# Collaborative robot arm, six axes, 10 kg

**Who needs it and why**

We supply machine builders. They bolt the arm to their own frames for machine tending and packing, beside people and without a fence. When a joint fails, they want to change it on site instead of sending back the arm.

**Performance**

- Payload: 10 kg, with its centre of mass up to 80 mm in front of the tool face, held without a time limit in any pose. The arm stands upright.
- Reach: 1350 mm from the shoulder axis to the centre of the last joint.
- Travel: at least ±300° at each joint, ±150° at the elbow.
- Speed: at least 160°/s at each joint, and 200°/s at the two nearest the tool.
- Repeatability: ±0.05 mm.
- Mass: 38.5 kg at most, so that two people can lift it into place.

**Safety and environment**

- ISO 10218-1 applies.
- If power fails, every joint stops and holds the full payload.
- Protection is IP54. No cable may hang outside where it could snag.

**Interfaces**

- Frame: four M10 screws on a 185 mm circle, and two 8 mm dowels on the same circle, opposite each other and midway between screws.
- Tool: ISO 9409-1-50-4-M6, with an eight-pin M8 connector that gives 24 V at 0.8 A.
- Control box (separate): 48 V DC, 500 W on average, and a CAN bus, all through one six-pin M23 connector.

**Business**

- Volume: 1,500 arms a year.
- Works cost: under 8,000 dollars without the control box.
- Service: one technician changes any joint within an hour, with hand tools.

---

**What the stretched arm asks**

The worst case is the arm held out level with the full payload. I split the reach into 647 mm of upper arm, 600.5 mm of forearm and 102.5 mm between the last two joints, which makes 1350 mm. The tool face stands 94 mm off the last joint's centre, so the payload's centre can be √(102.5² + 174²) = 202 mm from the first wrist axis. At the shoulder, the payload alone asks 98.1 N × 1.45 m = 142 N m. I estimate another 136 N m for the arm's own weight, to be confirmed by weighing, so the shoulder must hold about 278 N m.

The same sums give about 121 N m at the elbow, 21 at the first wrist joint and 98.1 × 0.174 + 0.4 = 17.5 at the second. A payload on the last joint's axis asks nothing of it. A part gripped 80 mm to one side would ask 7.8 N m.

Motors in the base with belts would lighten the arm, but the belts would have to pass joints that turn almost a full circle each way, and one failure would open the whole arm. I put a motor in every joint. One joint size throughout would save tooling, but the shoulder's reducer and motor weigh 4.8 kg, against 0.9 and 0.5 kg for wrist sizes. Three of the big ones at the wrist would add 12 kg, more than the payload. So I use four sizes: 32 at base and shoulder, 25 at the elbow, 17 at the first two wrist joints and 14 at the last.

**Gears without play**

One arc minute of backlash at the shoulder moves the tool by 0.4 mm, eight times the allowed error. That rules out ordinary planetary gears. I take strain wave reducers, each with a crossed roller bearing that carries the output alone. Its tilt rating has to be confirmed with the supplier.

At 70 % efficiency the shoulder's motor gives 3.4 × 121 × 0.7 = 288 N m, and the reducer's average limit is 281. A size 25 reducer stops at 140, so it can't serve there. The elbow gets 1.8 × 101 × 0.7 = 127 N m, and the first wrist joint 49. At the second, a size 14 reducer would bear only 14 N m of the 17.5 needed, so it gets a size 17 as well. The first wrist's motor runs at 3000 rpm, which is 178°/s and too slow there. The same iron wound for 4000 rpm gives 237°/s and 35 N m. The last joint has 14 N m. The base holds no weight on a level frame, but it swings the same load as the shoulder, so it shares that joint.

**One bore, and a pin for a brake**

The reducer, motor and rear bearing plate sit in housing bores that step down from the front, so one chucking turns them all and nothing is aligned at assembly. A magnetic ring on the motor shaft and one on the output give both angles. The rear parts (brake, encoder bridge, drive board) come in two sets for all six joints, apart from the brakes' springs and shims, which serves the cost target.

A disc brake opened by a magnet would need a coil that pulls against the whole spring. Instead, a toothed steel star is clamped between friction linings on the motor shaft, and a 3 W solenoid holds a pin clear of its teeth. Without power the pin drops and the star slips until the joint stands. The shoulder's star slips at 257 N × 0.3 × 2 × 22 mm = 3.4 N m. With linings at 0.6 of their friction and a free-running gear, that still holds 0.6 × 3.4 × 121 / 0.85 = 290 N m. With linings at 1.4 times, it lets go at about 820 N m, under the reducer's momentary limit of 892. The elbow is closer, with about 360 against 369, so its linings' upper limit must be settled before release. The price is some sag: six teeth let the shoulder turn up to 360 / (6 × 121) = 0.5° before the pin catches, about 13 mm at the payload, plus what it falls while the pin drops.

**Seams that a spanner can open**

Screws from inside would mean stripping a joint to remove it. I let hexagon bolts stand in the side face of the next piece. Their heads pass through keyholes in the output flange, a short twist seats them, and a spanner tightens them through a slot round the seam. Twelve M6 at the shoulder hold 12 × 9 kN × 0.15 × 63.5 mm = 1,030 N m by friction, above the brake's slip. The first two wrist joints have only 140 N m against 126 and 102 against 91, so their bolts need a torque wrench and a slip test. A rubber band with a rib closes each slot. At a turning seam it slides on an acetal ring.

**Castings, tubes and caps**

A housing of the largest size, milled from solid, would start as a block of about 155 × 173 × 177 mm, or 12.8 kg of aluminium, most of it turned into chips. At 1,500 arms a year I have the housings, the base and the elbow bend gravity die cast in A356 and machine only their seats. That asks for 2° of draft, and for ribs and pockets behind the side faces.

With solid walls of 18 to 20 mm round the three large motors and a base flange of 20 mm, the arm would weigh 39.6 kg, 1.1 too much. So five pockets are cored from the rear round each of these motors, which takes off 2 × 0.3 + 0.1 = 0.7 kg. The base's neck is cored from below and its flange is 12 mm thick, which takes off another 0.7. At the shoulder, the housing's outer wall alone is still more than four times as stiff in bending as the upper tube. The motor's heat has to go round by the ribs. I estimate 3 K along the inner wall, 2 through the ribs and 2 along the outer wall, so 7 K for 100 W. If the shoulder's brake slips at 820 N m, a frame screw pulls 2.6 kN at 15 mm from the neck, which bends the base's flange at about 33 MPa.

The arm's two long members are drawn 6061 tube, sawn and drilled, which needs no die. The upper one is Ø114.3 × 4. The forearm's Ø80 × 4 would be only a third as stiff there. Turned ends are bonded in with a jig that sets length and squareness, and three dowels back each bond. The caps are moulded in PC-ABS on foam seals.

**Wires that must twist**

Slip rings in six joints would cost too much and wear. Inside each hollow motor shaft, the wires run through a tube that turns with the joint's output, and twist between two grommets on the axis. That free length is 192 mm in base and shoulder, where I estimate that a full turn each way needs 178. It is 142 mm in the elbow and 123 or less in the wrist. The supply is 500 / 48 = 10.4 A. Through the first two joints I split it over two AWG18 wires a pole, since thin wires twist more easily than one thick one.

**Building and changing a joint**

Each joint is built and tested on the bench with its harness in place. The arm is then coupled from the base outward, the harness tails between joints going in at the side ports and up open notches to the boards. To change a joint, the technician takes off the caps, unplugs power and bus, peels off the bands, takes out the locating screws, loosens the bolts and twists the joint free. At the base joint that frees 10.0 + 15.1 + 4.9 + 2.3 + 1.6 + 0.5 = 34.4 kg, which could fall on someone working alone, so the arm must come with a stand that bears all of it before the first bolt is loosened, and still lets it twist. Setting it up counts in the hour. The elbow takes longer, because its harness is also tied inside the forearm, and so does the base joint, whose harness ends in the supply socket.

**What holds and what doesn't**

Payload: too close to call met, with 281 N m against an estimated 278 at the shoulder and 127 against 121 at the elbow; the bearings' tilt ratings and the motors' heat are to be tested. The shoulder has next to nothing in hand, so the links must be weighed. If they ask more, they must get lighter, or the joint stronger. Reach: met, 1350 mm. Travel: met by the drives, ±360°, and ±167° at the elbow, where the wrist meets the shoulder, a little sooner in some wrist poses. On a frame with a wide top the upper arm meets the frame first. Even a slender stand is in the way, since the elbow's bend passes 31 mm from the base's axis. The shoulder's full travel needs a bracket with free space below, and the buyer has yet to say whether the frames allow that. The drives have no mechanical end stops, so the controller must guard the wires, whose life in twist is to be tested. Speed: met by the motors' ratings, 178°/s at the slowest joints and 237°/s at the last two. Mass: met only as drawn. The links add up to 3.8 + 10.0 + 15.1 + 4.9 + 2.3 + 1.6 + 0.5 = 38.2 kg, 0.3 under. Thicker cast walls could use that up, so the first arm must be weighed, and its castings cored deeper if it is over. Stopping and holding without power: not shown. Weak linings hold 290 N m against the estimated 278, which leaves 12 to stop a falling arm. The stopping angle has to be worked out with the motors' own braking, and linings of steadier friction found if it is too long. The sag above is still to be put to the buyer; the linings' friction is to be tested.

Any joint changed by one technician within an hour: missed, because the stand that bears the arm isn't designed. Where it takes hold of the arm, how it stands on the customers' frames and how it follows the twist have to be worked out, and then the hour has to be tested. Repeatability, IP54 and the average power are to be tested. So is ISO 10218-1: collisions are sensed from motor current alone, without torque sensors. Whether that reaches the standard's performance level has to be worked out; if not, the joints need such sensors. No cable runs outside, apart from the supply cable at the base: met. The frame, the tool face and the connectors are met as given; the 24 V supply at the tool is to be tested. Works cost: not costed, and to be added up from quotes before release; the castings, the sawn tubes and the shared rear parts serve it. The first castings need an X-ray, because the smaller housings have thick bolt bosses on thin walls.

**Unsupported when opened**

The model that follows has nothing to prop the arm. That holds up the delivery of any arm.

design.py (build123d, millimetres) builds the pieces and their assembly, and ends with product, the parts list, where each made piece names the folder of its shop programs. Its other words: bodies: what moves as one, the first standing still; joins: how the copies of a body hold; joints: a tree, each at 0 in the pose drawn; holds_by: the pair that keeps a setting, or hand, or load; stops: copies that meet at the end of a range; couples: gears, screws, belts and cables; order: each copy with the way it comes from, and how far; show: about six seconds of the product at work; stands: false if it is held, hung or bolted down; mounted: what a wall, door or bench holds; yearly: how many are made in a year; spec: the ratings, loads, sizes and flows of such a product; drives: what moves each axis; tools: tool points with their payload; unit: two parts of one bought reducer or screw; harnesses: wires and cables with their ends, holds and runs, cut to length. Part 1 of 3:

FILE: design.py
"""Six-axis collaborative arm: 10 kg payload, 1350 mm reach, 38.5 kg.

Six joint modules in four sizes are joined to base, tubes and tool end by keyhole couplings.
A module's own frame: z along its axis toward the cap, x along its side port, zero where the two cross (wrist 2 has its port at port_z).
"""

import math
from dataclasses import dataclass
from types import SimpleNamespace as Sizes

from build123d import *


# ---------------------------------------------------------------- links and pose
SHOULDER_HEIGHT, SHOULDER_OFFSET = 163, 197
UPPER_ARM, ELBOW_OFFSET, FOREARM = 647, 123.5, 600.5
WRIST_OFFSET, WRIST_LENGTH, TOOL_LENGTH = 127.8, 102.5, 94
UPPER_ANGLE, FORE_ANGLE, WRIST_ANGLE = 43.5, 174.5, 180  # from +x toward +z
TRAVEL = 360  # of every drive, each way from the upright pose
ELBOW_TRAVEL = 167  # its drive and wires go 360 each way like the others, but here the wrist meets the shoulder

# ---------------------------------------------------------------- fits and threads
PITCH = {2: 0.4, 2.5: 0.45, 3: 0.5, 4: 0.7, 5: 0.8, 6: 1}  # ISO metric coarse
CLEAR = {2: 2.4, 2.5: 2.9, 3: 3.4, 4: 4.5, 5: 5.5, 6: 6.6, 10: 11}
HEAD = {2: 3.8, 2.5: 4.5, 3: 5.5, 4: 7, 5: 8.5}  # ISO 4762
KEY = {2: 1.5, 2.5: 2, 3: 2.5, 4: 3, 5: 4}
HEXAGON = {3: (5.5, 2), 4: (7, 2.8), 5: (8, 3.5), 6: (10, 4)}  # ISO 4017: across flats, height
WASHER = {3: (6, 0.6), 4: (8, 0.8), 5: (9, 1), 6: (11, 1.6)}  # ISO 10673 type S: outside, thickness
BUTTON = {3: (5.7, 1.65, 2), 4: (7.6, 2.2, 2.5)}  # ISO 7380: head, height, key
COUNTERBORE = {3: 6, 4: 8, 5: 10}
PILOT_PLAY, GLUE_PLAY, BOND_PLAY, BEARING_PLAY, PRESS, BEARING_PRESS = 0.08, 0.1, 0.2, 0.02, 0.03, 0.01  # on the diameter
# The reducer and both bearing plates are piloted H7/h6 in bores that are turned in one chucking. The cam then runs within 0.03 of the gear's axis (root sum of squares).
REGISTER_PLAY, SEAT_PLAY = 0.03, 0.01  # the mean play of those pilots, and of the motor's bearings in their plates
# Every screw in metal is set with medium thread locker, which also seals the threads that open into the grease
EDGE, SPOT_FACE = 0.4, 0.3  # lead-in chamfer; the flat under a locating screw
CAST_DRAFT, CAP_DRAFT, SEAM_DRAFT = 2, 2, 0.5

# ---------------------------------------------------------------- keyhole couplings
# d: the port's outside; flange, t: the keyhole flange and its recess; bolts stand on radius r; eye passes a head;
# twist locks it; gap is the spanner's slot; lock: the radial locating screw; seat: the lands on both sides of the slot, which its rubber band is smaller than by stretch; rib: how far the band stands into the slot
COUPLING_32 = Sizes(name=32, d=151, flange=144, t=8.5, bolt=6, length=20, count=12, r=63.5, eye=12.5, twist=11, gap=6.5, lock=3, lock_length=8, lock_angle=97, seat=149, stretch=2.8, rib=2.8)
COUPLING_25 = Sizes(name=25, d=116, flange=110, t=6.5, bolt=5, length=16, count=12, r=48.5, eye=10, twist=12, gap=6, lock=2, lock_length=6, lock_angle=97, seat=114.8, stretch=2.8, rib=2.4)
COUPLING_17 = Sizes(name=17, d=85, flange=80, t=5.5, bolt=4, length=14, count=10, r=34.5, eye=8.7, twist=16, gap=5, lock=2, lock_length=6, lock_angle=81.5, seat=84, stretch=2.4, rib=1.6)
COUPLING_14 = Sizes(name=14, d=75, flange=71, t=5.5, bolt=3, length=12, count=10, r=30.5, eye=7, twist=13, gap=4.5, lock=2, lock_length=6, lock_angle=80.5, seat=74, stretch=2.2, rib=1.6)
COUPLING_ROOT = Sizes(**{**vars(COUPLING_17), "t": 8, "length": 16})  # the forearm's root bears all of the elbow's torque
# Wrist 1's output: M3 heads leave the spanner its swing beside the circular spline, and twelve of them hold 140 N m by friction, twice the joint's peak
COUPLING_WRIST = Sizes(**{**vars(COUPLING_17), "bolt": 3, "length": 12, "count": 12, "r": 35, "eye": 7, "twist": 11, "lock_angle": 97})
LAND = 1.5  # under each edge of a band
BAND_WALL, BAND_PLAY = 0.6, 0.3  # as moulded: what stands over the seat, and the rib's play on each side in the slot
NECK_RADIUS = 1.5  # at the bottom of a spanner's slot

# ---------------------------------------------------------------- the rear end of a module, in two sizes
# Bearings and seals are bore, outside, width.
LARGE = Sizes(
    name="large", bearing=(25, 37, 7), bearing_name="6805", seal=(24, 35, 7), front_seal=(25, 32, 4), cam_seat=23, shaft_bore=21, shoulder=28.5, web=2, plate=6.5, screw=4,
    tube=20, tube_bore=14, tube_bearing=(17, 26, 5), tube_bearing_name="6803", tube_hub=48, tube_hub_t=2, tube_screw=2.5, tube_screw_r=20, tube_screw_length=6,
    small_screw=3, hub=49, hub_t=3.4, hub_pilot=39, flats=36, brake_r=16, brake_screw_length=10, star_t=2, star_root=27, star_tip=37, tooth=7, washer_t=1, spring_t=1.1, clamp_t=3.5,
    pin=5, pin_r=35, solenoid=16, solenoid_hex=19, ring_t=4, stud=6, reader_r=19.5, spacer_r=47, bridge_t=4, disc=104, spacer=11, grommet=9,
    pillar=14, pillar_length=20, pillar_spigot=8, pillar_r=46, pillar_angle=42, pillar_screw=4, pillar_screw_length=30,
    notches=[(0, 50, 18), (100, 52, 16), (245, 48, 12), (60, 49.5, 11), (180, 49.5, 11), (300, 49.5, 11)],  # angle, radius, width
    wall=2.5, rib=4, corner=3)
SMALL = Sizes(
    name="small", bearing=(17, 26, 5), bearing_name="6803", seal=(16, 24, 4), front_seal=(16, 22, 3), cam_seat=15, shaft_bore=13, shoulder=19.6, web=1.5, plate=5, screw=3,
    tube=12, tube_bore=8, tube_bearing=(10, 19, 5), tube_bearing_name="6800", tube_hub=33, tube_hub_t=2, tube_screw=2, tube_screw_r=14, tube_screw_length=5,
    small_screw=2, hub=33, hub_t=1.8, hub_pilot=27, flats=24.5, brake_r=10.8, brake_screw_length=8, star_t=1.5, star_root=18, star_tip=24.8, tooth=5, washer_t=0.5, spring_t=1.2, clamp_t=3,
    pin=3, pin_r=23.5, solenoid=12, solenoid_hex=14, ring_t=3, stud=4.75, reader_r=12.5, spacer_r=28.5, bridge_t=4.5, disc=65, spacer=12, grommet=6.5,
    pillar=7, pillar_length=16, pillar_spigot=5, pillar_r=29, pillar_angle=44, pillar_screw=2.5, pillar_screw_length=25,
    notches=[(0, 32, 12), (100, 33, 12), (245, 31, 9), (60, 30, 8), (180, 30, 8), (300, 30, 8)],
    wall=2, rib=3, corner=1.5)
# A drive board's connectors as radius, angle, and the way that the mouth faces: 48 V and CAN from the side port (J1, J3)
# and through the cable tube (J2, J4), motor (J5), motor encoder (J6), output encoder (J7), brake (J8) and the fused 48 V for the wrist (J9)
LARGE.sockets = {"J1": (26, -2, 0), "J2": (31, 180, 0), "J3": (33, 22, -28), "J4": (23, 138, -42), "J5": (27, 245, 245), "J6": (35, 90, 100), "J7": (35, 110, 100), "J8": (40, 222, 282), "J9": (28, 58, 238)}
SMALL.sockets = {"J1": (13, -6, 0), "J2": (20, 180, 0), "J3": (18.5, 30, -24), "J4": (17, 147, -33), "J5": (13, 245, 245), "J6": (19, 83, 100), "J7": (19, 117, 100), "J8": (22, 212, 282)}
POST_ANGLE, SPACER_ANGLE, PLATE_SCREW_ANGLE = 60, 30, 90  # the first of three each
SOLENOID_ANGLE, LEAD_ANGLE, LOWER_READER_ANGLE, UPPER_READER_ANGLE, SET_SCREW_ANGLE = 210, 245, 90, 110, 180
STAR_TEETH, HUB_LIFT, LINING, WASHER_PLAY, WAVE_WASHER, PILLAR_SEAT = 6, 1, 0.5, 0.3, 0.7, 1.2
FENCE = Sizes(gap=0.8, wall=1, over=0.8, roof=1.2)  # round the brake star: clear of its tips, thick, above its top; and the plate over the motor's leads
TUBE_FLOAT = 1  # between the cable tube's shoulder and its bearing: the crossed roller bearing alone holds the output along the axis
BOARD_STUD, BOARD_T = 6, 1.6
# Under a large drive's transistors: their 12 W go through pad, block, bridge and pillars into the housing, at about 2 K/W.
SINK = Sizes(angle=310, r=34.5, width=16, length=28, pad=1, squeezed=0.8, screw_pitch=16)
SINK.height = LARGE.spacer - SINK.squeezed
# A trunk by the gauge of its power wires: wires a pole, the bundle across its braid, and how far over the board its grommet grips it
TRUNKS = {14: Sizes(wires=1, d=5.4), 16: Sizes(wires=1, d=4.6, reach=3), 18: Sizes(wires=2, d=4.9, reach=13), 24: Sizes(wires=1, d=2.8, reach=7)}
GROMMET = Sizes(lip=1, wall=1, grip=4, squeeze=0.2, nose=6, plug=8)  # nose: from the cable tube's mouth to the grip; plug: inside the tube
READER = Sizes(length=10, width=18, board=1.2, height=3.5, hole_x=7, hole_y=6.5, gap=0.5)
SOLENOID_HEAD, PLUNGER, PIN_CLEAR, PIN_STROKE, LEVER, LEVER_Z = 8, 6, 0.8, 3, 2, 6
# A flat on a solenoid's thread keys it in the bridge, with its lever toward the rim and its leads toward their notch; its thin nut is set with thread locker
SOLENOID_FLAT, SOLENOID_CORNER, SOLENOID_PLAY, SOLENOID_NUT = 1, 2, 0.1, 3

# ---------------------------------------------------------------- joint modules
RIM_SLANT, FACET_SLANT, CAP_STEP, CAP_GROOVE, CAP_GROOVES = 15, 35, 1, 0.6, 17
BEAD_ROUND, CHEEK_ROUND = 1.5, 0.6  # the radius on the cap's bead; that on a cheek's step, as a share of its height
SEAM_LAND, SEAM_STEP, SEAM_PRESS = 2, 0.8, 0.5
SEAM_PLUG = Sizes(wall=1.5, length=4.5, shoulder=83)  # wrist 2's seam ring, which sits in the reducer's bore
GASKET, GASKET_SQUEEZED, CAP_SKIRT, CAP_NOTCH = 2, 1.35, 2.8, 4  # closed-cell foam, squeezed by a third with 120 N at most
FLANGE_PILOT, O_RING, SCREW_SEAL, CAP_SCREW_LENGTH = 1.5, 1, 1, 8
FLANGE_WALL = 1.5  # outside the counterbores of a necked flange
CORE = Sizes(wall=3.5, lip=1, floor=6)  # what the pockets round a large motor leave at their mouth toward the stator and beside the rear room's wall, and behind the reducer's threads
GEAR_EFFICIENCY = 0.7  # sealed, and at speed


def hub_length(k):
    return k.hub_t + 2 * LINING + k.star_t + k.washer_t + k.spring_t


def module(**given):
    """A joint size, with the heights that follow from its stack."""
    s = Sizes(**given)
    k = s.deck
    s.ratio = s.reduction + 1  # the flexspline is held
    s.rated = min(s.gear_limit, math.floor(s.torque * s.ratio * GEAR_EFFICIENCY))
    s.kind = given.get("kind", s.name)  # names the pieces that a variant doesn't share with its size
    s.output = given.get("output", s.coupling)  # coupling is the side port's
    s.necked = given.get("necked", False)  # the output's bolts stand ahead of the circular spline, not round it
    s.ahead = s.output.t + s.output.gap if s.necked else 0
    s.clock, s.port_z = given.get("clock", 0), given.get("port_z", 0)  # the circular spline's turn on its flange; the side port's height
    s.channel_end = given.get("channel_end", s.coupling.r - 1.4 * s.coupling.bolt)
    s.face = -s.out - s.output.t  # the output flange's face
    s.spigot = 0 if s.necked else s.out - s.output.gap - s.low  # under the seam ring
    s.spline_z = s.face + s.flange_t
    s.roller_z = s.spline_z + s.spline_t
    s.brim_z = s.roller_z + s.roller_t
    s.adapter_z = s.brim_z + s.brim_t
    s.seat_z = s.adapter_z + s.adapter_t  # the housing's shoulder
    s.cam_z, s.cam_t = s.spline_z + FLANGE_PILOT + 1, s.spline_t + 1
    s.iron_z = s.seat_z + 1.5 + s.winding
    s.top_z = s.deck_z + k.plate  # the top of the rear plate
    s.rear_bearing_z = s.top_z - k.web - WAVE_WASHER - k.bearing[2]
    s.star_z = s.top_z + HUB_LIFT + k.hub_t + LINING
    s.clamp_z = s.top_z + HUB_LIFT + hub_length(k)
    s.bridge_z = s.top_z + k.pillar_length
    s.board_z = s.bridge_z + k.bridge_t + k.spacer
    s.tube_z = s.face + s.ahead + k.tube_screw
    s.tube_length = s.bridge_z + k.bridge_t + READER.height + READER.gap + 3.5 - s.tube_z
    s.post = s.cap_top - CAP_NOTCH - k.wall - s.top_z
    s.brim_ring = s.spline + 5  # the O-ring between flexspline and adapter plate
    s.throat = s.stator - 3  # the bore behind the stator's shoulder, which centres the rear plate
    s.port = Plane((s.side - s.coupling.t, 0, s.port_z), (0, 0, 1), (1, 0, 0))
    return s


# First line: the outside. Second line: the strain wave unit. Third line: motor and rear room
# Fourth line: the unit's ratio and its usual limit on average torque, and the motor's N m and rpm without end
SIZE_32 = module(name=32, coupling=COUPLING_32, deck=LARGE, barrel=155, collar=152, neck=147, low=87, out=101.5, side=95.5, rim=61, cap_top=100, cap_edge=7, facet=None, brow=64, blend=5,
                 gear=142, gear_circle=132, gear_screw=5, gear_count=12, gear_length=40, spline=110, spline_circle=100, spline_count=16, spline_length=30, teeth=83, o_ring=87, flange_t=11, spline_t=14, roller_t=24, brim_t=4, adapter_t=5,
                 stator=115, stator_bore=74, stack=50, winding=9, rotor_bore=45, lead_r=46, deck_z=22, room=142, post_r=66, plate_screw_r=65, well=34, channel=22, shim=0.2,
                 reduction=120, gear_limit=281, torque=3.4, rpm=3600)
SIZE_25 = module(name=25, coupling=COUPLING_25, deck=LARGE, barrel=121, collar=118, neck=112.8, low=60, out=70.5, side=74.5, rim=47, cap_top=83, cap_edge=6, facet=None, brow=45, blend=4,
                 gear=110, gear_circle=102, gear_screw=4, gear_count=12, gear_length=35, spline=85, spline_circle=77, spline_count=16, spline_length=20, teeth=64, o_ring=66, flange_t=8, spline_t=10, roller_t=21, brim_t=3, adapter_t=4,
                 stator=85, stator_bore=52, stack=26, winding=7, rotor_bore=36, lead_r=38, deck_z=15, room=110, post_r=49.5, plate_screw_r=49.5, well=28, channel=18, shim=0.3,
                 reduction=100, gear_limit=140, torque=1.8, rpm=3800)
SIZE_17 = module(name=17, coupling=COUPLING_17, output=COUPLING_WRIST, deck=SMALL, barrel=90, collar=87.5, neck=82.2, low=53, out=62.5, side=56.5, rim=36, cap_top=66, cap_edge=3, facet=27, brow=36, blend=3.5,
                 gear=80, gear_circle=74, gear_screw=3, gear_count=12, gear_length=30, spline=60, spline_circle=54, spline_count=20, spline_length=16, teeth=43, o_ring=44.5, flange_t=7, spline_t=6.5, roller_t=17, brim_t=3, adapter_t=4,
                 stator=68, stator_bore=42, stack=18, winding=5.5, rotor_bore=27, lead_r=29, deck_z=5, room=81, post_r=36, plate_screw_r=37, well=22, channel=14, shim=0.2,
                 reduction=100, gear_limit=51, torque=0.7, rpm=3000)
SIZE_14 = module(name=14, coupling=COUPLING_14, deck=SMALL, barrel=78, collar=76, neck=72.2, low=44.5, out=53.5, side=49, rim=33, cap_top=63, cap_edge=3, facet=23, brow=30, blend=3,
                 gear=70, gear_circle=64, gear_screw=3, gear_count=8, gear_length=25, spline=50, spline_circle=44, spline_count=8, spline_length=16, teeth=36, o_ring=37.5, flange_t=6.5, spline_t=6, roller_t=15, brim_t=2.5, adapter_t=3.5,
                 stator=50, stator_bore=30, stack=14, winding=4.5, rotor_bore=22, lead_r=21, deck_z=2, room=68.5, post_r=30, plate_screw_r=30, well=19, channel=12, shim=0.2,
                 reduction=100, gear_limit=14, torque=0.3, rpm=4000)


def wrist_variant(s, small):
    """Size s between a joint of its own size and a small one, with the small one's output coupling and distance from side port to seam."""
    c = small.coupling
    out = s.out + c.t + c.gap
    low = out - c.gap - SEAM_LAND - SEAM_PLUG.wall
    return vars(s) | dict(coupling=s.output, output=c, necked=True, out=out, low=low, brow=s.brow + low - s.low, flange_t=s.flange_t + c.t + c.gap, side=WRIST_OFFSET - s.out, port_z=small.out - out)


# Wrist 2 has the barrel, cap, reducer, shaft and plates of wrist 1, and bolts straight onto it. Its motor has the same iron, and is wound for the higher speed at the same current
SIZE_17B = module(**wrist_variant(SIZE_17, SIZE_14) | dict(kind="17B", clock=29, blend=2.5, well=16, channel=11, channel_end=37.5, torque=0.5, rpm=4000))

# ---------------------------------------------------------------- base, bend, tubes and tool end
BASE = Sizes(d=218, t=12, circle=185, bolt=10, spot=18, spot_depth=3, dowel=8, edge=2, root=4,
             boss_width=46, boss_top=46, socket_z=26, socket_bore=22, socket_flange=32, socket_t=3, socket_pitch=25, socket_nose=23, nose_length=12,
             room=110, floor=8, core_bore=117, core=143, core_top=33, core_rib=6)
BASE.rim = SHOULDER_HEIGHT - SIZE_32.out
BASE.port = Plane.XY.offset(BASE.rim - COUPLING_32.t)
BASE.socket = Plane((BASE.d / 2 + 1, 0, BASE.socket_z), (0, 1, 0), (1, 0, 0))
PLUG = Sizes(nut=30, nut_length=20, body=25, body_length=42, tail=18, length=58)

BEND = Sizes(rise=ELBOW_OFFSET - SIZE_25.out, run=68.5, collar=5.5, wall=5, large_bore=80, small_bore=54, flange=12)
BEND.large = Plane.XY.offset(BEND.rise - COUPLING_25.t)
BEND.small = Plane((BEND.run - COUPLING_ROOT.t, 0, 0), (0, 0, 1), (1, 0, 0))

UPPER_TUBE, FORE_TUBE = Sizes(d=114.3, wall=4), Sizes(d=80, wall=4)  # drawn tube
# The tubes are only sawn. Each end is bonded over its lap in the bore as drawn, while a jig holds both flanges square and at the link's length;
# the epoxy takes up the bore's scatter and fills the seam at the shoulder
TUBE_LAP, TUBE_PLAY, TUBE_SEAM, SPIGOT_WALL = 35, 0.4, 0.3, 2.5
# Flush dowels back each bond. Each is pressed to the floor of a blind hole in the end, and is bedded in epoxy in a wider hole in the tube. They are painted over
TUBE_PIN, TUBE_PIN_LENGTH, TUBE_PINS, TUBE_PIN_Z, TUBE_PIN_PLAY, TUBE_PIN_FLOOR = 6, 8, 3, 10, 0.4, 3.7
# collar: at the port's diameter; flare: from there to the tube
SHOULDER_END = Sizes(coupling=COUPLING_32, tube=UPPER_TUBE, collar=5, flare=20, bore=98)
ELBOW_END = Sizes(coupling=COUPLING_25, tube=UPPER_TUBE, collar=3, flare=2, bore=73)
ROOT_END = Sizes(coupling=COUPLING_ROOT, tube=FORE_TUBE, collar=2, flare=5, bore=43)
FORE_END = Sizes(coupling=COUPLING_17, tube=FORE_TUBE, collar=2, flare=5, bore=48)
for end in (SHOULDER_END, ELBOW_END, ROOT_END, FORE_END):
    end.shoulder = end.coupling.t + end.coupling.gap + LAND + end.collar + end.flare
UPPER_TUBE.length = UPPER_ARM - SIZE_32.port.origin.X - SIZE_25.port.origin.X - SHOULDER_END.shoulder - ELBOW_END.shoulder - 2 * TUBE_SEAM
FORE_TUBE.length = FOREARM - BEND.small.origin.X - SIZE_17.port.origin.X - ROOT_END.shoulder - FORE_END.shoulder - 2 * TUBE_SEAM
MOUNT = Sizes(screw=3, screw_length=6, t=2, width=6, reach=9, saddle=7, height=6, tie=3, access=3.5)  # holds the trunk in each tube end

# The tool face is ISO 9409-1-50-4-M6. The tool end's frame is that of its coupling.
TOOL = Sizes(circle=50, screw=6, depth=6, dowel=6, recess=31.5, recess_depth=8, spigot=63, spigot_length=7, body_t=7, socket_z=-14.5, socket_face=36.5, socket_spot=13, cap_end=47,
             opening=46, room=50, pilot=2, floor_z=-22.5, board=48, board_r=20, board_screw=2.5, lift=3)
TOOL.sockets = {"J1": (16.5, 240, 240), "J2": (16, 112, 200), "J3": (9, 25, -20)}  # 48 V, CAN, tool port
TOOL.face_z = -TOOL_LENGTH - SIZE_14.face
TOOL.socket = Plane((TOOL.socket_face, 0, TOOL.socket_z), (0, 1, 0), (1, 0, 0))

UP = (Align.CENTER, Align.CENTER, Align.MIN)
DOWN = (Align.CENTER, Align.CENTER, Align.MAX)


# ================================================================ features that many pieces share
def tan(degrees):
    return math.tan(math.radians(degrees))


def polar(r, degrees):
    return r * math.cos(math.radians(degrees)), r * math.sin(math.radians(degrees))


def circle_of(r, count, start=None):
    """Evenly spaced points; they straddle the x axis unless a start angle is given."""
    return [polar(r, (180 / count if start is None else start) + n * 360 / count) for n in range(count)]


def above(z):
    return Plane.XY.offset(z)


def below(z):
    return Plane((0, 0, z), (1, 0, 0), (0, 0, -1))


def outline(*corners):
    """A half section as (radius, z) points, from corners (diameter, z) or (diameter, z, chamfer)."""
    points, spots = [], [Vector(c[0] / 2, c[1]) for c in corners]
    for n, (corner, here) in enumerate(zip(corners, spots)):
        beside = (spots[n - 1], spots[(n + 1) % len(spots)])
        points += [here + (p - here).normalized() * corner[2] for p in beside] if len(corner) > 2 else [here]
    return [(p.X, p.Y) for p in points]


def revolved(points, mode=Mode.ADD, coves=None):
    """Revolves a half section about z. coves: {index of a point: radius of the arc that ends there}."""
    with BuildSketch(Plane.XZ) as half:
        with BuildLine():
            for n, point in enumerate(points):
                if coves and n in coves:
                    RadiusArc(points[n - 1], point, coves[n])
                else:
                    Line(points[n - 1], point)
        make_face()
    revolve(half.sketch, Axis.Z, mode=mode)


@dataclass
class Holes:
    """Like holes that start on a plane and run against its normal."""

    plane: Plane
    spots: list
    d: float
    depth: float
    pitch: float = 0  # tapped
    blind: bool = False
    reamed: bool = False
    counterbore: tuple = ()  # diameter, depth
    countersink: float = 0

    @property
    def drilled(self):
        return self.depth + (1.7 * self.pitch + self.reamed if self.blind else 0)


def tapped(plane, spots, d, grip):
    """Blind threads for screws that go in by grip."""
    return Holes(plane, spots, d, round(grip + 1.7 * PITCH[d], 1), PITCH[d], blind=True)


def drill(*sets):
    for h in sets:
        with Locations(*[h.plane.location * Pos(x, y) for x, y in h.spots]):
            Cylinder(h.d / 2, h.depth, align=DOWN, mode=Mode.SUBTRACT)
            if h.drilled > h.depth:
                Cylinder((h.d - (h.pitch or 0.2)) / 2, h.drilled, align=DOWN, mode=Mode.SUBTRACT)
            if h.counterbore:
                Cylinder(h.counterbore[0] / 2, h.counterbore[1], align=DOWN, mode=Mode.SUBTRACT)
            if h.countersink:
                Cone(0, h.countersink / 2, h.countersink / 2, align=DOWN, mode=Mode.SUBTRACT)


def radial(c, d):
    """The plane on which a coupling's locating screw meets the diameter d."""
    return Plane((*polar(d / 2, c.lock_angle), (c.t - LAND) / 2), (0, 0, 1), polar(1, c.lock_angle))


def bolt_holes(c, port):
    return tapped(port, circle_of(c.r, c.count), c.bolt, c.length - c.t - WASHER[c.bolt][1])


def rim_hole(c, port):
    return Holes(Plane(port.location * radial(c, c.d + 1).location), [(0, 0)], c.lock + 0.2, (c.d - c.flange) / 2 + 1, counterbore=(2 * c.lock + 0.5, 0.5 + SPOT_FACE))


def lock_thread(c):
    return tapped(radial(c, c.flange), [(0, 0)], c.lock, c.lock_length + SPOT_FACE - (c.d - c.flange) / 2)


def recess(c, port):
    """The seat that centres a keyhole flange, and the band's land on its rim."""
    with Locations(port):
        Cylinder(c.flange / 2, c.t, align=UP, mode=Mode.SUBTRACT)
    with Locations(port.offset(c.t)):
        Cone(c.flange / 2 - EDGE, c.flange / 2 + EDGE, 2 * EDGE, align=DOWN, mode=Mode.SUBTRACT)
    land = ring(c.seat, c.d + 1, LAND + 1)
    with Locations(port.offset(c.t - LAND)):
        add(land, mode=Mode.SUBTRACT)


def keyholes(c):
    with BuildSketch() as keyhole:
        SlotArc(Edge.make_circle(c.r, start_angle=0, end_angle=c.twist), CLEAR[c.bolt])
        with Locations(polar(c.r, c.twist)):
            Circle(c.eye / 2)
    with BuildSketch() as pattern:
        with PolarLocations(0, c.count, 180 / c.count):
            add(keyhole.sketch)
    extrude(pattern.sketch, c.t, dir=(0, 0, 1), mode=Mode.SUBTRACT)


def notch(angle, r, width, z0, z1):
    """A round-ended slot from radius r out through the rim."""
    with BuildSketch(above(z0)) as slot:
        with Locations(polar(r + 20, angle)):
            SlotCenterToCenter(40, width, rotation=angle)
    extrude(slot.sketch, z1 - z0, mode=Mode.SUBTRACT)


def ring(bore, outside, height):
    with BuildPart() as part:
        with BuildSketch():
            Circle(outside / 2)
            Circle(bore / 2, mode=Mode.SUBTRACT)
        extrude(amount=height)
    return part.part


# ================================================================ housing, cap and seam
def rim_plane(s, lift=0):
    return Plane((0, 0, s.rim), (1, 0, tan(RIM_SLANT)), (-tan(RIM_SLANT), 0, 1)).offset(lift)


def housing_skin(s, stock=0):
    """Barrel and side port as one body; stock lengthens its three ends."""
    r = s.barrel / 2
    with BuildPart() as cheeks:  # the arched steps beside the output
        with BuildSketch(Plane.YZ):
            slope = (s.low - s.brow) / (0.7 * r)
            crest, foot = -s.brow + 2 * slope, -s.brow - r * slope
            Polygon((-r - 2, crest), (-r - 2, -s.barrel), (r + 2, -s.barrel), (r + 2, crest), (0, foot), align=None)
        extrude(amount=r + 2, both=True)
        Cylinder(s.collar / 2, 3 * s.barrel, mode=Mode.SUBTRACT)
    with BuildPart() as skin:
        Cylinder(r, 1.6 * s.barrel, rotation=(0, 0, 180))
        with Locations(s.port.offset(-s.port.origin.X)):
            Cylinder(s.coupling.d / 2, s.side + stock, align=UP)
        fillet([e for e in skin.edges() if e.geom_type not in (GeomType.LINE, GeomType.CIRCLE)], s.blend)
        split(bisect_by=rim_plane(s, stock), keep=Keep.BOTTOM)
        add(cheeks.part, mode=Mode.SUBTRACT)
        arches = [e for e in skin.edges().filter_by(GeomType.ELLIPSE) if (e @ 0.5).Z < 0 and math.hypot((e @ 0.5).X, (e @ 0.5).Y) > r - 0.01]
        fillet(arches, CHEEK_ROUND * (s.barrel - s.collar) / 2)
        split(bisect_by=above(-s.low - s.spigot - stock), keep=Keep.TOP)
    return skin.part


def rear_room(s, stock=0):
    """The drafted room under the cap."""
    with BuildPart() as room:
        with BuildSketch(above(s.deck_z)):
            Circle(s.room / 2)
        extrude(amount=s.cap_top, taper=-CAST_DRAFT)
        if stock:
            split(bisect_by=above(s.deck_z + stock), keep=Keep.TOP)
    return room.part


def side_pockets(s):
    """The pockets between the ribs of the side face, and the cable way from its middle into the rear room."""
    c, rib, mouth = s.coupling, s.deck.rib, s.port.offset(2)
    step, hoop, outer = 360 / c.count, c.r - 1.8 * c.bolt - rib / 2, c.flange / 2 - rib * 0.75
    with BuildPart() as pockets:
        with BuildSketch(mouth) as cells:
            Circle(outer)
            Circle(hoop + rib / 2, mode=Mode.SUBTRACT)
            with PolarLocations(c.r, c.count, step / 2):
                Rectangle(c.r, 2.6 * c.bolt, mode=Mode.SUBTRACT)
            Circle(hoop - rib / 2)
            Circle(s.well / 2 + rib, mode=Mode.SUBTRACT)
            with PolarLocations(hoop / 2, c.count, step / 2):
                Rectangle(hoop, rib, mode=Mode.SUBTRACT)
            Polygon((0, 0), polar(c.d, -step / 2), polar(c.d, step / 2), align=None, mode=Mode.SUBTRACT)
            Rectangle(hoop, s.well + rib / 2, align=(Align.MIN, Align.CENTER), mode=Mode.SUBTRACT)
            fillet(cells.vertices(), s.deck.corner)
        extrude(amount=math.sqrt((s.barrel / 2)**2 - outer**2) - mouth.origin.X, taper=CAST_DRAFT)
        Cylinder(s.barrel / 2, 2 * s.barrel, rotation=(0, 0, 180), mode=Mode.SUBTRACT)
        with BuildSketch(mouth) as way:
            Circle(s.well / 2)
            reach = s.channel_end - s.channel / 2
            with Locations((reach / 2, 0)):
                SlotCenterToCenter(reach, s.channel)
            fillet(way.vertices().filter_by_position(Axis.X, 1, s.well / 2), rib)
        extrude(amount=s.stator / 2 + rib + 0.5 - mouth.origin.X, taper=CAST_DRAFT)
    return pockets.part


def rear_pockets(s):
    """The pockets round a large motor, cored from the rear. Three of the ribs between them take the rear plate's screws; the side of the cable way stays solid."""
    floor = s.seat_z + housing_holes(s).gear.drilled + CORE.floor
    with BuildPart() as pockets:
        with BuildSketch(above(s.deck_z + 1)) as cells:
            Circle(s.room / 2 - CORE.lip)
            Circle(s.stator / 2 + CORE.wall, mode=Mode.SUBTRACT)
            with PolarLocations(s.room / 2, 6, 30):
                Rectangle(s.room / 2, 2.6 * s.deck.screw, mode=Mode.SUBTRACT)
            Polygon((0, 0), polar(s.room, -30), polar(s.room, 30), align=None, mode=Mode.SUBTRACT)
            fillet(cells.vertices(), s.deck.corner)
        extrude(amount=floor - s.deck_z - 1, taper=CAST_DRAFT)
    return pockets.part


def housing_bore(s):
    """The seats of reducer, stator and rear plate."""
    end, shoulder = -s.low - s.spigot, s.iron_z + s.stack
    return outline((0, end), (s.gear + 2 * EDGE, end), (s.gear, end + EDGE), (s.gear, s.seat_z), (s.stator, s.seat_z, EDGE),
                   (s.stator, shoulder), (s.throat, shoulder), (s.throat, s.deck_z + 1), (0, s.deck_z + 1))


def housing_holes(s):
    k = s.deck
    return Sizes(gear=tapped(below(s.seat_z), circle_of(s.gear_circle / 2, s.gear_count), s.gear_screw, s.gear_length - (s.seat_z - s.roller_z - 1)),
                 deck=tapped(above(s.deck_z), circle_of(s.plate_screw_r, 3, PLATE_SCREW_ANGLE), k.screw, plate_screw_length(k) - k.plate),
                 bolts=bolt_holes(s.coupling, s.port), rim=rim_hole(s.coupling, s.port))


def plate_screw_length(k):
    return 4 * k.screw


def housing(s):
    with BuildPart() as part:
        add(housing_skin(s))
        add(rear_room(s), mode=Mode.SUBTRACT)
        add(side_pockets(s), mode=Mode.SUBTRACT)
        if s.deck is LARGE:
            add(rear_pockets(s), mode=Mode.SUBTRACT)
        revolved(housing_bore(s), Mode.SUBTRACT)
        if s.spigot:
            with Locations(above(-s.low - s.spigot)):
                add(ring(s.neck, s.barrel + 10, s.spigot), mode=Mode.SUBTRACT)  # the seam ring's seat
        recess(s.coupling, s.port)
        drill(*vars(housing_holes(s)).values())
    return part.part


def cap_crown(s, inset):
    """The cap's outside, or with inset the room inside it: drafted, round-edged, with a raised top and three screw notches."""
    foot = s.rim - s.barrel / 2 * tan(RIM_SLANT) - 6
    with BuildPart() as crown:
        with BuildSketch(above(foot)):
            Circle(s.barrel / 2 - inset)
        extrude(amount=s.cap_top - CAP_STEP - inset - foot, taper=CAP_DRAFT)
        fillet(crown.edges().sort_by(Axis.Z)[-1], s.cap_edge - inset)
        ledge = s.barrel / 2 - (s.cap_top - foot) * tan(CAP_DRAFT) - s.cap_edge - inset / 2
        with Locations(above(s.cap_top - CAP_STEP - inset)):
            Cone(ledge, ledge - CAP_STEP / 2, CAP_STEP, align=UP)
        if s.facet:
            split(bisect_by=Plane((s.facet, 0, s.cap_top), z_dir=(tan(FACET_SLANT), 0, 1)).offset(-inset), keep=Keep.BOTTOM)
        with BuildSketch(above(s.cap_top - CAP_NOTCH - inset)):
            with PolarLocations(s.post_r + 10, 3, POST_ANGLE):
                SlotCenterToCenter(20, HEAD[s.deck.screw] + 1.5 + 2 * inset)
        extrude(amount=CAP_NOTCH + inset + 1, taper=-CAP_DRAFT, mode=Mode.SUBTRACT)
    return crown.part


def cap_bead(s, d, low, high, edge=0):
    """A drafted slice between two planes that lie parallel to the rim."""
    with BuildPart() as bead:
        for lift, r in ((low, d / 2), (high, d / 2 - (high - low) * tan(CAP_DRAFT))):
            level = rim_plane(s)
            with BuildSketch(Plane(level.origin + Vector(0, 0, lift / level.z_dir.Z), level.x_dir, level.z_dir)):
                Ellipse(r / level.z_dir.Z, r)
        loft(ruled=True)
        if edge:
            fillet(bead.faces().filter_by(GeomType.PLANE).sort_by(Axis.Z)[-1].edges(), edge)
    return bead.part


def cap_outside(s):
    with BuildPart() as outside:
        add(cap_crown(s, 0))
        split(bisect_by=rim_plane(s), keep=Keep.TOP)
        add(cap_bead(s, s.barrel + 3.4, GASKET_SQUEEZED - CAP_SKIRT, GASKET_SQUEEZED + s.deck.wall, BEAD_ROUND))
        if s.deck is LARGE:  # the ribbed top
            with BuildSketch(above(s.cap_top - CAP_GROOVE)):
                r = s.post_r - 2 * s.deck.screw
                pitch = 2 * r / CAP_GROOVES
                for x in (pitch * (n + 0.5) - r for n in range(CAP_GROOVES)):
                    with Locations((x, 0)):
                        SlotOverall(2 * math.sqrt(r**2 - x**2), pitch / 2, rotation=90)
            extrude(amount=2 * CAP_GROOVE, taper=-CAP_DRAFT, mode=Mode.SUBTRACT)
    return outside.part


def cap_inside(s):
    with BuildPart() as inside:
        add(cap_crown(s, s.deck.wall))
        add(cap_bead(s, s.barrel + 0.9, -CAP_SKIRT, GASKET_SQUEEZED))
        with Locations(*[(x, y, s.cap_top - CAP_NOTCH) for x, y in circle_of(s.post_r, 3, POST_ANGLE)]):
            Cylinder(CLEAR[s.deck.screw] / 2, s.deck.wall + 1, align=DOWN)
    return inside.part


def cap(s):
    with BuildPart() as part:
        add(cap_outside(s))
        add(cap_inside(s), mode=Mode.SUBTRACT)
    return part.part


def gasket_axes(s):
    """Half axes of the cap seal's outer and inner edge."""
    return [(r / rim_plane(s).z_dir.Z, r) for r in (s.barrel / 2, s.barrel / 2 - s.deck.wall - 1.5)]


def gasket(s):
    outer, inner = gasket_axes(s)
    with BuildPart() as part:
        with BuildSketch():
            Ellipse(*outer)
            Ellipse(*inner, mode=Mode.SUBTRACT)
        extrude(amount=GASKET)
    return part.part


def seam_ring_outline(s):
    """A closed ring, from the housing's shoulder to the spanner's slot. The band slides on its greased land, which leaves 0.5 for the stack of the joint."""
    seat, bore, step, taper = s.output.seat, s.neck - SEAM_PRESS, s.spigot - SEAM_LAND, 2 * tan(SEAM_DRAFT)
    d = seat + 2 * SEAM_STEP
    return outline((bore + taper * s.spigot, 0, 0.3), (d + taper * step, 0), (d, step), (seat, step), (seat, s.spigot), (bore, s.spigot))


def seam_plug_outline(s):
    """The seam ring of a necked output. It is pressed into the reducer's bore up to its shoulder, and steps down to the smaller band's land."""
    seat, wall, foot, d = s.output.seat, SEAM_PLUG.wall, -SEAM_PLUG.length, s.gear + SEAM_PRESS
    taper, top = 2 * tan(SEAM_DRAFT) * SEAM_PLUG.length, wall + SEAM_LAND
    return outline((SEAM_PLUG.shoulder, 0), (SEAM_PLUG.shoulder, wall, EDGE), (seat, wall), (seat, top), (seat - 2 * wall, top), (seat - 2 * wall + taper, 0),
                   (d - 2 * wall - taper, 0), (d - 2 * wall, foot), (d - taper, foot, EDGE), (d, 0))


def seam_ring(s):
    with BuildPart() as part:
        revolved(seam_plug_outline(s) if s.necked else seam_ring_outline(s))
    return part.part


def band_outline(c):
    """As moulded, with z = 0 on the rim. Stretched by 2 to 3 %, it seals on a land under each edge; its rib stands in the slot, where it locates the band and keeps it from folding in."""
    bore, d, far = c.seat - c.stretch, c.seat + 2 * BAND_WALL, c.gap - BAND_PLAY
    rib = bore - 2 * c.rib
    return outline((bore, -LAND), (d, -LAND), (d, c.gap + LAND), (bore, c.gap + LAND), (bore, far), (rib, far, EDGE), (rib, BAND_PLAY, EDGE), (bore, BAND_PLAY))


def band(c):
    with BuildPart() as part:
        revolved(band_outline(c))
    return part.part


# ================================================================ inside a module
def flange_outline(s):
    """The recess in its face centres the tube hub; the seat in its back takes the front seal."""
    c, k, top = s.output, s.deck, s.flange_t + FLANGE_PILOT
    d, sunk, (_, seal, width) = c.flange - PILOT_PLAY, s.ahead + k.tube_screw + k.tube_hub_t, k.front_seal
    boss = s.spline + 2 * FLANGE_WALL * s.necked
    slot = [*slot_floor(c), (boss, s.ahead)] if s.necked else [(boss, c.t)]
    return outline((k.tube_hub, 0, EDGE), (d, 0, EDGE), (d, c.t, EDGE), *slot, (boss, s.flange_t, EDGE), (s.teeth - PILOT_PLAY, s.flange_t),
                   (s.teeth - PILOT_PLAY, top, EDGE), (seal, top, EDGE), (seal, top - width), (seal - 3, top - width), (seal - 3, sunk, 0.2), (k.tube_hub, sunk))


def spline_spots(s):
    """The reducer's output screws; of twenty places every fifth is left out."""
    return [p for n, p in enumerate(circle_of(s.spline_circle / 2, s.spline_count)) if s.spline_count < 20 or n % 5 != 2]


def flange_spots(s):
    """As seen on the flange's face. A necked flange takes a screw at every other place, where it passes beside a keyhole's eye."""
    r, count = s.spline_circle / 2, s.spline_count
    pairs = list(zip(circle_of(r, count), circle_of(r, count, 180 / count - s.clock)))
    return [clocked for place, clocked in (pairs[1::2] if s.necked else pairs) if place in spline_spots(s)]


def flange_holes(s):
    k, sunk, back = s.deck, s.ahead + s.deck.tube_screw + s.deck.tube_hub_t, s.flange_t + FLANGE_PILOT
    return [Holes(below(0), flange_spots(s), CLEAR[s.gear_screw], s.flange_t, counterbore=(COUNTERBORE[s.gear_screw], s.ahead + s.gear_screw + 0.2)),
            Holes(below(sunk), circle_of(k.tube_screw_r, 4), k.tube_screw, back - sunk, PITCH[k.tube_screw])]


def output_flange(s):
    points = flange_outline(s)
    with BuildPart() as part:
        revolved(points, coves=neck_coves(s.output, points) if s.necked else None)
        keyholes(s.output)
        drill(*flange_holes(s), lock_thread(s.output))
    return part.part


def adapter_outline(s):
    """z = 0 lies on the housing's shoulder; the hub reaches into the flexspline."""
    k = s.deck
    outer, width, (_, seal, seal_width) = k.bearing[1] + SEAT_PLAY, k.bearing[2], k.seal
    d, front, web, hub = s.gear - REGISTER_PLAY, -width - k.web - seal_width, k.bearing[1] - 4, k.bearing[1] + 6
    return outline((seal, front, EDGE), (hub, front, EDGE), (hub, -s.adapter_t), (d, -s.adapter_t, EDGE), (d, 0, EDGE),
                   (outer, 0, EDGE), (outer, -width), (web, -width), (web, -width - k.web), (seal, -width - k.web))


def adapter_holes(s):
    return [Holes(above(0), circle_of(s.gear_circle / 2, s.gear_count), CLEAR[s.gear_screw], s.adapter_t)]


def adapter_plate(s):
    with BuildPart() as part:
        revolved(adapter_outline(s))
        drill(*adapter_holes(s))
    return part.part


def shaft_outline(s, stock=0):
    """Seats from the front, with lead-in cones between the first three: wave generator, seal, bearing, rotor against its collar, bearing, brake hub."""
    k = s.deck
    cam, track, journal, seat, rotor = (d + stock for d in (k.cam_seat + PRESS, k.seal[0], k.bearing[0] + BEARING_PRESS, k.bearing[0] - 1 + PRESS, s.rotor_bore - GLUE_PLAY / 2))
    hub_z, cam_end, bearing_z, iron_end = s.top_z + HUB_LIFT, s.cam_z + s.cam_t, s.seat_z - k.bearing[2], s.iron_z + s.stack
    end, lead, edge = s.clamp_z + 2, EDGE + stock / 2, 0.1 + stock / 2
    return outline((k.shaft_bore, s.cam_z), (cam, s.cam_z, lead), (cam, cam_end + 0.5), (track, cam_end + 2.5), (track, bearing_z - k.web), (journal, bearing_z), (journal, s.seat_z), (k.shoulder, s.seat_z),
                   (k.shoulder, s.iron_z - 2.5), (s.rotor_bore + 2, s.iron_z - 2.5, 0.2), (s.rotor_bore + 2, s.iron_z, 0.2), (rotor, s.iron_z), (rotor, iron_end, lead),
                   (k.shoulder, iron_end), (k.shoulder, s.rear_bearing_z), (journal, s.rear_bearing_z), (journal, hub_z, edge), (seat, hub_z), (seat, end, lead), (k.shaft_bore, end))


def motor_shaft(s):
    with BuildPart() as part:
        revolved(shaft_outline(s))
    return part.part


def fence(k):
    """Bore, outside and top of the wall on the rear plate that keeps all wires from the brake star."""
    bore = 2 * (k.star_tip + FENCE.gap)
    return bore, bore + 2 * FENCE.wall, k.plate + HUB_LIFT + k.hub_t + LINING + k.star_t + FENCE.over


def rear_plate_outline(s):
    """z = 0 lies on the housing's deck. The bearing slides in against its wave washer and is bonded under that preload."""
    k, d, low = s.deck, s.room - 1, s.rear_bearing_z - s.deck_z
    outer, pilot, (inside, outside, top) = k.bearing[1] + SEAT_PLAY, s.throat - REGISTER_PLAY, fence(k)
    return outline((outer, low, EDGE), (pilot, low, EDGE), (pilot, 0), (d, 0, EDGE), (d, k.plate, EDGE), (outside, k.plate), (outside, top, 0.3), (inside, top), (inside, k.plate),
                   (outer - 4, k.plate, EDGE), (outer - 4, k.plate - k.web), (outer, k.plate - k.web))


def pillar_spots(k):
    return circle_of(k.pillar_r, 3, k.pillar_angle)


def pillar_seats(k, plane):
    """The spot faces that locate the pillars' spigots."""
    return Holes(plane, [(x, y * plane.z_dir.Z) for x, y in pillar_spots(k)], k.pillar_spigot, PILLAR_SEAT)


def rear_plate_holes(s):
    k, top = s.deck, above(s.deck.plate)
    return [Holes(top, circle_of(s.plate_screw_r, 3, PLATE_SCREW_ANGLE), CLEAR[k.screw], k.plate),
            Holes(top, circle_of(s.post_r, 3, POST_ANGLE), k.screw, k.plate, PITCH[k.screw]),
            Holes(top, pillar_spots(k), k.pillar_screw, k.plate if 2 * k.pillar_r > s.throat else s.top_z - s.rear_bearing_z, PITCH[k.pillar_screw])]


def fence_gaps(k):
    """The small pillars stand in the fence, and close it there."""
    _, outside, top = fence(k)
    return [Holes(above(top), pillar_spots(k), k.pillar + 1, top - k.plate)] if 2 * k.pillar_r - k.pillar < outside else []


def rear_plate_notches(s):
    """Outside the fence: for the motor's leads, and for the harness from the side port."""
    width = s.deck.notches[2][2]
    return [(LEAD_ANGLE, max(s.lead_r, (fence(s.deck)[1] + width) / 2 + 0.2), width), (0, s.room / 2 - 1, s.channel)]


def lead_tunnels(s):
    """Leads that leave the stator inside the fence pass under it."""
    return [(LEAD_ANGLE, s.lead_r + 1, s.deck.notches[2][2])] if 2 * s.lead_r < fence(s.deck)[1] else []


def rear_plate(s):
    k, low = s.deck, s.rear_bearing_z - s.deck_z
    with BuildPart() as part:
        revolved(rear_plate_outline(s))
        for place in rear_plate_notches(s):
            notch(*place, low, k.plate)
        for place in lead_tunnels(s):
            notch(*place, low, k.plate - FENCE.roof)
        drill(*fence_gaps(k), *rear_plate_holes(s), pillar_seats(k, above(k.plate)))
    return part.part


def tube_hub_length(k):
    return k.tube_hub_t + 3.5


def cable_tube_outline(s):
    """Its bearing slides on and floats, so that the bridge lifts off once the encoder ring's set screw is undone."""
    k = s.deck
    seat, front, rear = k.tube_bearing[0] - BEARING_PLAY, tube_hub_length(k), s.bridge_z + k.bridge_t - k.tube_bearing[2] - TUBE_FLOAT - s.tube_z
    return outline((k.tube_bore, 0, 0.3), (seat, 0, 0.3), (seat, front), (k.tube, front), (k.tube, rear), (seat, rear), (seat, s.tube_length, 0.3), (k.tube_bore, s.tube_length, 0.3))


def cable_tube(s):
    with BuildPart() as part:
        revolved(cable_tube_outline(s))
    return part.part

def tube_hub_outline(k):
    bore, d, end = k.tube_bearing[0] + GLUE_PLAY / 2, k.tube_hub - PILOT_PLAY, tube_hub_length(k)
    return outline((bore, 0, EDGE), (d, 0, 0.2), (d, k.tube_hub_t, EDGE), (k.tube, k.tube_hub_t), (k.tube, end, 0.2), (bore, end, 0.3))


def tube_hub_holes(k):
    return [Holes(below(0), circle_of(k.tube_screw_r, 4), CLEAR[k.tube_screw], k.tube_hub_t)]


def tube_hub(k):
    with BuildPart() as part:
        revolved(tube_hub_outline(k))
        drill(*tube_hub_holes(k))
    return part.part


def brake_hub_outline(k, stock=0):
    """The clamp ring is screwed solid onto the pilot, so that the spring alone presses the star, as far as its shim sets it."""
    bore, top, lead = k.bearing[0] - 1 - stock, hub_length(k), 0.2 + stock / 2
    return outline((bore, 0, lead), (k.hub, 0, EDGE), (k.hub, k.hub_t, 0.2), (k.hub_pilot - WASHER_PLAY, k.hub_t), (k.hub_pilot - WASHER_PLAY, top, 0.3), (bore, top, lead))


def brake_hub_holes(k):
    top = hub_length(k)
    return [Holes(above(top), circle_of(k.brake_r, 4), k.small_screw, top, PITCH[k.small_screw])]


def brake_hub(k):
    with BuildPart() as part:
        revolved(brake_hub_outline(k))
        with BuildSketch(above(k.hub_t + LINING + k.star_t)):  # two flats drive the pressure washer
            Circle(k.hub / 2)
            Rectangle(2 * k.hub, k.flats - WASHER_PLAY, mode=Mode.SUBTRACT)
        extrude(amount=hub_length(k), mode=Mode.SUBTRACT)
        drill(*brake_hub_holes(k))
    return part.part


def pressure_washer(k):
    with BuildPart() as part:
        with BuildSketch() as opening:
            Circle(k.hub_pilot / 2)
            Rectangle(k.hub, k.flats, mode=Mode.INTERSECT)
        with BuildSketch() as blank:
            Circle(k.hub / 2)
            add(opening.sketch, mode=Mode.SUBTRACT)
        extrude(blank.sketch, k.washer_t)
    return part.part


def brake_star(k):
    with BuildPart() as part:
        with BuildSketch() as star:
            Circle(k.star_root)
            with PolarLocations(k.star_tip / 2, STAR_TEETH):
                Rectangle(k.star_tip, k.tooth)
            fillet(star.vertices(), 1)
            Circle(k.hub_pilot / 2, mode=Mode.SUBTRACT)
        extrude(amount=k.star_t)
    return part.part


def clamp_ring_outline(k):
    bore, pilot = k.bearing[0] - 1 + GLUE_PLAY, k.hub_pilot - GLUE_PLAY / 2
    return outline((bore, 0, EDGE), (k.hub, 0, 0.2), (k.hub, k.clamp_t - 1, 0.2), (pilot, k.clamp_t - 1), (pilot, k.clamp_t, 0.3), (bore, k.clamp_t, 0.2))


def clamp_ring_holes(k):
    return [Holes(above(k.clamp_t), circle_of(k.brake_r, 4), CLEAR[k.small_screw], k.clamp_t)]


def clamp_ring(k):
    with BuildPart() as part:
        revolved(clamp_ring_outline(k))
        drill(*clamp_ring_holes(k))
    return part.part


def bridge_outline(k):
    _, outer, width = k.tube_bearing
    seat = k.bridge_t - width
    return outline((outer - 3, seat - 1, 0.2), (outer + 5, seat - 1, EDGE), (outer + 5, 0), (k.disc, 0, EDGE), (k.disc, k.bridge_t, EDGE), (outer + BEARING_PLAY, k.bridge_t, EDGE),
                   (outer + BEARING_PLAY, seat), (outer - 3, seat))


def reader_places(k):
    """The motor's read head hangs under the bridge; the output's stands on it."""
    return Rot(0, 0, LOWER_READER_ANGLE) * Pos(k.reader_r, 0, 0) * Rot(180, 0, 0), Rot(0, 0, UPPER_READER_ANGLE) * Pos(k.reader_r, 0, k.bridge_t)


def reader_screws(place):
    return [place * Pos(READER.hole_x, y, READER.board) for y in (-READER.hole_y, READER.hole_y)]


def sink_place():
    return Rot(0, 0, SINK.angle) * Pos(SINK.r, 0, 0)


def sink_spots():
    return [(0, y) for y in (-SINK.screw_pitch / 2, SINK.screw_pitch / 2)]


def bridge_holes(k):
    top, under_sink = above(k.bridge_t), [tuple((sink_place() * Pos(*p)).position)[:2] for p in sink_spots()]
    return [Holes(top, pillar_spots(k), CLEAR[k.pillar_screw], k.bridge_t),
            Holes(top, circle_of(k.spacer_r, 3, SPACER_ANGLE), 3, k.bridge_t, PITCH[3]),
            Holes(top, [(p.position.X, p.position.Y) for place in reader_places(k) for p in reader_screws(place)], 2, k.bridge_t, PITCH[2]),
            *([Holes(top, under_sink, CLEAR[3], k.bridge_t)] if k is LARGE else [])]


def solenoid_section(k, play=0):
    """A solenoid's thread with its flat toward +x; with play, the panel cut-out for that M16x1 or M12x1 thread."""
    r = (k.solenoid + play) / 2
    with BuildSketch() as section:
        Circle(r)
        split(bisect_by=Plane.YZ.offset(r - SOLENOID_FLAT), keep=Keep.BOTTOM)
        fillet(section.vertices().group_by(Axis.X)[-1], SOLENOID_CORNER)
    return section.sketch


def bridge(k):
    with BuildPart() as part:
        revolved(bridge_outline(k))
        for place in k.notches:
            notch(*place, 0, k.bridge_t)
        with BuildSketch() as cut_out:
            with PolarLocations(k.pin_r, 1, SOLENOID_ANGLE):
                add(solenoid_section(k, SOLENOID_PLAY))
        extrude(cut_out.sketch, k.bridge_t, mode=Mode.SUBTRACT)
        drill(*bridge_holes(k), pillar_seats(k, below(0)))
    return part.part


def pillar_outline(k):
    """Its spigots locate the bridge on the rear plate, and take the brake pin's blow in shear."""
    bore, spigot, nose, top = CLEAR[k.pillar_screw], k.pillar_spigot - BEARING_PLAY, PILLAR_SEAT - 0.2, k.pillar_length
    return outline((bore, -nose), (spigot, -nose, 0.3), (spigot, 0), (k.pillar, 0, 0.2), (k.pillar, top, 0.2), (spigot, top), (spigot, top + nose, 0.3), (bore, top + nose))


def pillar(k):
    with BuildPart() as part:
        revolved(pillar_outline(k))
    return part.part


def heat_block_holes():
    return tapped(below(0), sink_spots(), 3, 10 - LARGE.bridge_t)


def make_heat_block():
    with BuildPart() as part:
        Box(SINK.width, SINK.length, SINK.height, align=UP)
        drill(heat_block_holes())
    return part.part


def drive_board(k):
    with BuildPart() as part:
        add(ring(k.grommet, k.disc, BOARD_T))
        for place in k.notches:
            notch(*place, 0, BOARD_T)
        drill(Holes(above(BOARD_T), circle_of(k.spacer_r, 3, SPACER_ANGLE), 3.2, BOARD_T))
    return part.part


# ================================================================ base, tubes, bend and tool end
def base_skin(stock=0):
    """Flange, neck and socket boss; stock goes on the underside, the rim and the boss's face."""
    lean = tan(CAST_DRAFT)
    with BuildPart() as skin:
        revolved(outline((0, -stock), (BASE.d + 2 * stock * lean, -stock), (BASE.d - 2 * BASE.t * lean, BASE.t), (COUPLING_32.d + 2 * (BASE.rim - BASE.t) * lean, BASE.t),
                         (COUPLING_32.d - 2 * stock * lean, BASE.rim + stock), (0, BASE.rim + stock)))
        inner, outer = skin.edges().filter_by(GeomType.CIRCLE).filter_by_position(Axis.Z, BASE.t - 1, BASE.t + 1).sort_by(SortBy.RADIUS)
        fillet(outer, BASE.edge)
        fillet(skin.edges().filter_by(GeomType.CIRCLE).filter_by(lambda e: abs(e.radius - inner.radius) < 0.01), BASE.root)
        with BuildSketch(Plane.YZ) as boss:
            with Locations((0, -stock)):
                Trapezoid(BASE.boss_width + 2 * stock * lean, BASE.boss_top + stock, 90 - CAST_DRAFT, align=(Align.CENTER, Align.MIN))
            fillet(boss.vertices().group_by(Axis.Y)[-1], BASE.root)
        extrude(amount=BASE.socket.origin.X + stock)
    return skin.part


def base_room():
    with BuildPart() as room:
        with BuildSketch(above(BASE.rim)):
            Circle(BASE.room / 2)
        extrude(amount=BASE.floor - BASE.rim, taper=CAST_DRAFT)
        fillet(room.edges().sort_by(Axis.Z)[0], BASE.root)
    return room.part


def base_pockets():
    """Cored from below into the neck's wall, to just under its bolts. The way from the socket runs through the widest rib."""
    with BuildPart() as pockets:
        with BuildSketch(above(-1)) as cells:
            Circle(BASE.core / 2)
            Circle(BASE.core_bore / 2, mode=Mode.SUBTRACT)
            with PolarLocations(BASE.core / 2, 6):
                Rectangle(BASE.core / 2, BASE.core_rib, mode=Mode.SUBTRACT)
            Rectangle(BASE.core, BASE.socket_bore + 2 * BASE.core_rib, align=(Align.MIN, Align.CENTER), mode=Mode.SUBTRACT)
            fillet(cells.vertices(), BASE.root)
        extrude(amount=BASE.core_top + 1, taper=CAST_DRAFT)
    return pockets.part


def socket_spots():
    return circle_of(BASE.socket_pitch / math.sqrt(2), 4)


def base_holes():
    return Sizes(floor=Holes(above(BASE.t), circle_of(BASE.circle / 2, 4), CLEAR[BASE.bolt], BASE.t, counterbore=(BASE.spot, BASE.spot_depth)),
                 dowels=Holes(above(BASE.t), circle_of(BASE.circle / 2, 2), BASE.dowel, BASE.t, reamed=True),
                 bolts=bolt_holes(COUPLING_32, BASE.port), rim=rim_hole(COUPLING_32, BASE.port),
                 way=Holes(BASE.socket, [(0, 0)], BASE.socket_bore, (BASE.d - BASE.room) / 2 + 4),
                 socket=tapped(BASE.socket, socket_spots(), 3, 8 - BASE.socket_t))


def make_base():
    with BuildPart() as part:
        add(base_skin())
        add(base_room(), mode=Mode.SUBTRACT)
        add(base_pockets(), mode=Mode.SUBTRACT)
        recess(COUPLING_32, BASE.port)
        drill(*vars(base_holes()).values())
    return part.part


def neck_diameter(c):
    return 2 * (c.r - NECK_RADIUS) - c.eye - 0.5


def slot_floor(c):
    return [(neck_diameter(c), z, NECK_RADIUS) for z in (c.t, c.t + c.gap)]


def keyhole_neck(c):
    """Corners from a keyhole flange's face over the spanner's slot to the end of the band's seat."""
    d = c.flange - PILOT_PLAY
    return [(d, 0, EDGE), (d, c.t), *slot_floor(c), (c.seat, c.t + c.gap), (c.seat, c.t + c.gap + LAND)]


def neck_coves(c, points):
    """Rounds the two corners at the bottom of the spanner's slot."""
    first = next(n for n, (r, _) in enumerate(points) if math.isclose(2 * r, neck_diameter(c)))
    return {first: NECK_RADIUS, first + 2: NECK_RADIUS}


def tube_end_outline(e):
    """The half section, and its cove. The spigot is thick under the dowels and thin at its tip."""
    c, end, pins = e.coupling, e.shoulder + TUBE_LAP, e.shoulder + TUBE_PIN_Z
    spigot, boss = e.tube.d - 2 * e.tube.wall - TUBE_PLAY, math.floor(e.tube.d - 2 * (TUBE_PIN_LENGTH + TUBE_PIN_FLOOR))
    mouth = round(spigot - 2 * SPIGOT_WALL)
    points = outline((e.bore, 0, 1), *keyhole_neck(c), (c.d, c.t + c.gap + LAND), (c.d, e.shoulder - e.flare), (e.tube.d, e.shoulder), (spigot, e.shoulder), (spigot, end, 1),
                     (mouth, end, EDGE), (mouth, pins + 10), (boss, pins + 4), (boss, pins - 4), (e.bore, e.shoulder))
    return points, {points.index((e.tube.d / 2, e.shoulder)): 1.2 * e.flare} if e.flare > 10 else {}


def pin_planes(tube, z, start=0):
    """Where the dowels of one bond meet the tube's outside."""
    return [Plane((x, y, z), (0, 0, 1), (x, y, 0)) for x, y in circle_of(tube.d / 2, TUBE_PINS, start)]


def end_pin_holes(e):
    """The forearm's two ends face opposite ways, so that the wrist's has its dowels half a turn round."""
    return [Holes(plane, [(0, 0)], TUBE_PIN, TUBE_PIN_LENGTH, reamed=True) for plane in pin_planes(e.tube, e.shoulder + TUBE_PIN_Z, 180 if e is FORE_END else 0)]


def tube_pin_holes(tube):
    inset = TUBE_PIN_Z - TUBE_SEAM
    return [Holes(plane, [(0, 0)], TUBE_PIN + TUBE_PIN_PLAY, tube.wall + 1) for z in (inset, tube.length - inset) for plane in pin_planes(tube, z)]


def in_neck(e, r, facing):
    """A plane across the tie mount's screw, r from the axis, that faces outward (1) or inward (-1)."""
    side = -1 if e is ROOT_END else 1
    return Plane((side * r, 0, e.coupling.t + e.coupling.gap / 2), (0, 0, 1), (side * facing, 0, 0))


def mount_holes(e):
    """The tie mount's thread, and across from it the hole for its driver."""
    neck = neck_diameter(e.coupling)
    depth = (neck - e.bore) / 2 + 1.5
    return Holes(in_neck(e, neck / 2, 1), [(0, 0)], MOUNT.screw, depth, PITCH[MOUNT.screw], blind=True), Holes(in_neck(e, -neck / 2 - 1, -1), [(0, 0)], MOUNT.access, depth + 1)


def tube_end(e):
    points, coves = tube_end_outline(e)
    with BuildPart() as part:
        revolved(points, coves={**coves, **neck_coves(e.coupling, points)})
        keyholes(e.coupling)
        drill(lock_thread(e.coupling), *mount_holes(e), *end_pin_holes(e))
    return part.part


def make_shoulder_tube_end():
    return tube_end(SHOULDER_END)


def make_elbow_tube_end():
    return tube_end(ELBOW_END)


def make_forearm_root_end():
    return tube_end(ROOT_END)


def make_forearm_tube_end():
    return tube_end(FORE_END)


def arm_tube(tube):
    with BuildPart() as part:
        add(ring(tube.d - 2 * tube.wall, tube.d, tube.length))
        drill(*tube_pin_holes(tube))
    return part.part


def make_upper_tube():
    return arm_tube(UPPER_TUBE)


def make_forearm_tube():
    return arm_tube(FORE_TUBE)


def bend_sweep(inset):
    """Circles that fan out from the throat; the bend's back is a quarter ellipse."""
    pivot = Vector(BEND.run - BEND.collar, 0, BEND.rise - BEND.collar)
    throat = pivot.X - COUPLING_25.d / 2
    with BuildPart() as horn:
        for angle in range(0, 91, 15):
            along, down = polar(1, angle)
            back = 1 / math.hypot(along / (throat + COUPLING_25.d), down / (throat + COUPLING_17.d))
            outward = Vector(-along, 0, -down)
            with BuildSketch(Plane(pivot + outward * (throat + back) / 2, outward, (-down, 0, along))):
                Circle((back - throat) / 2 - inset)
        loft()
    return horn.part
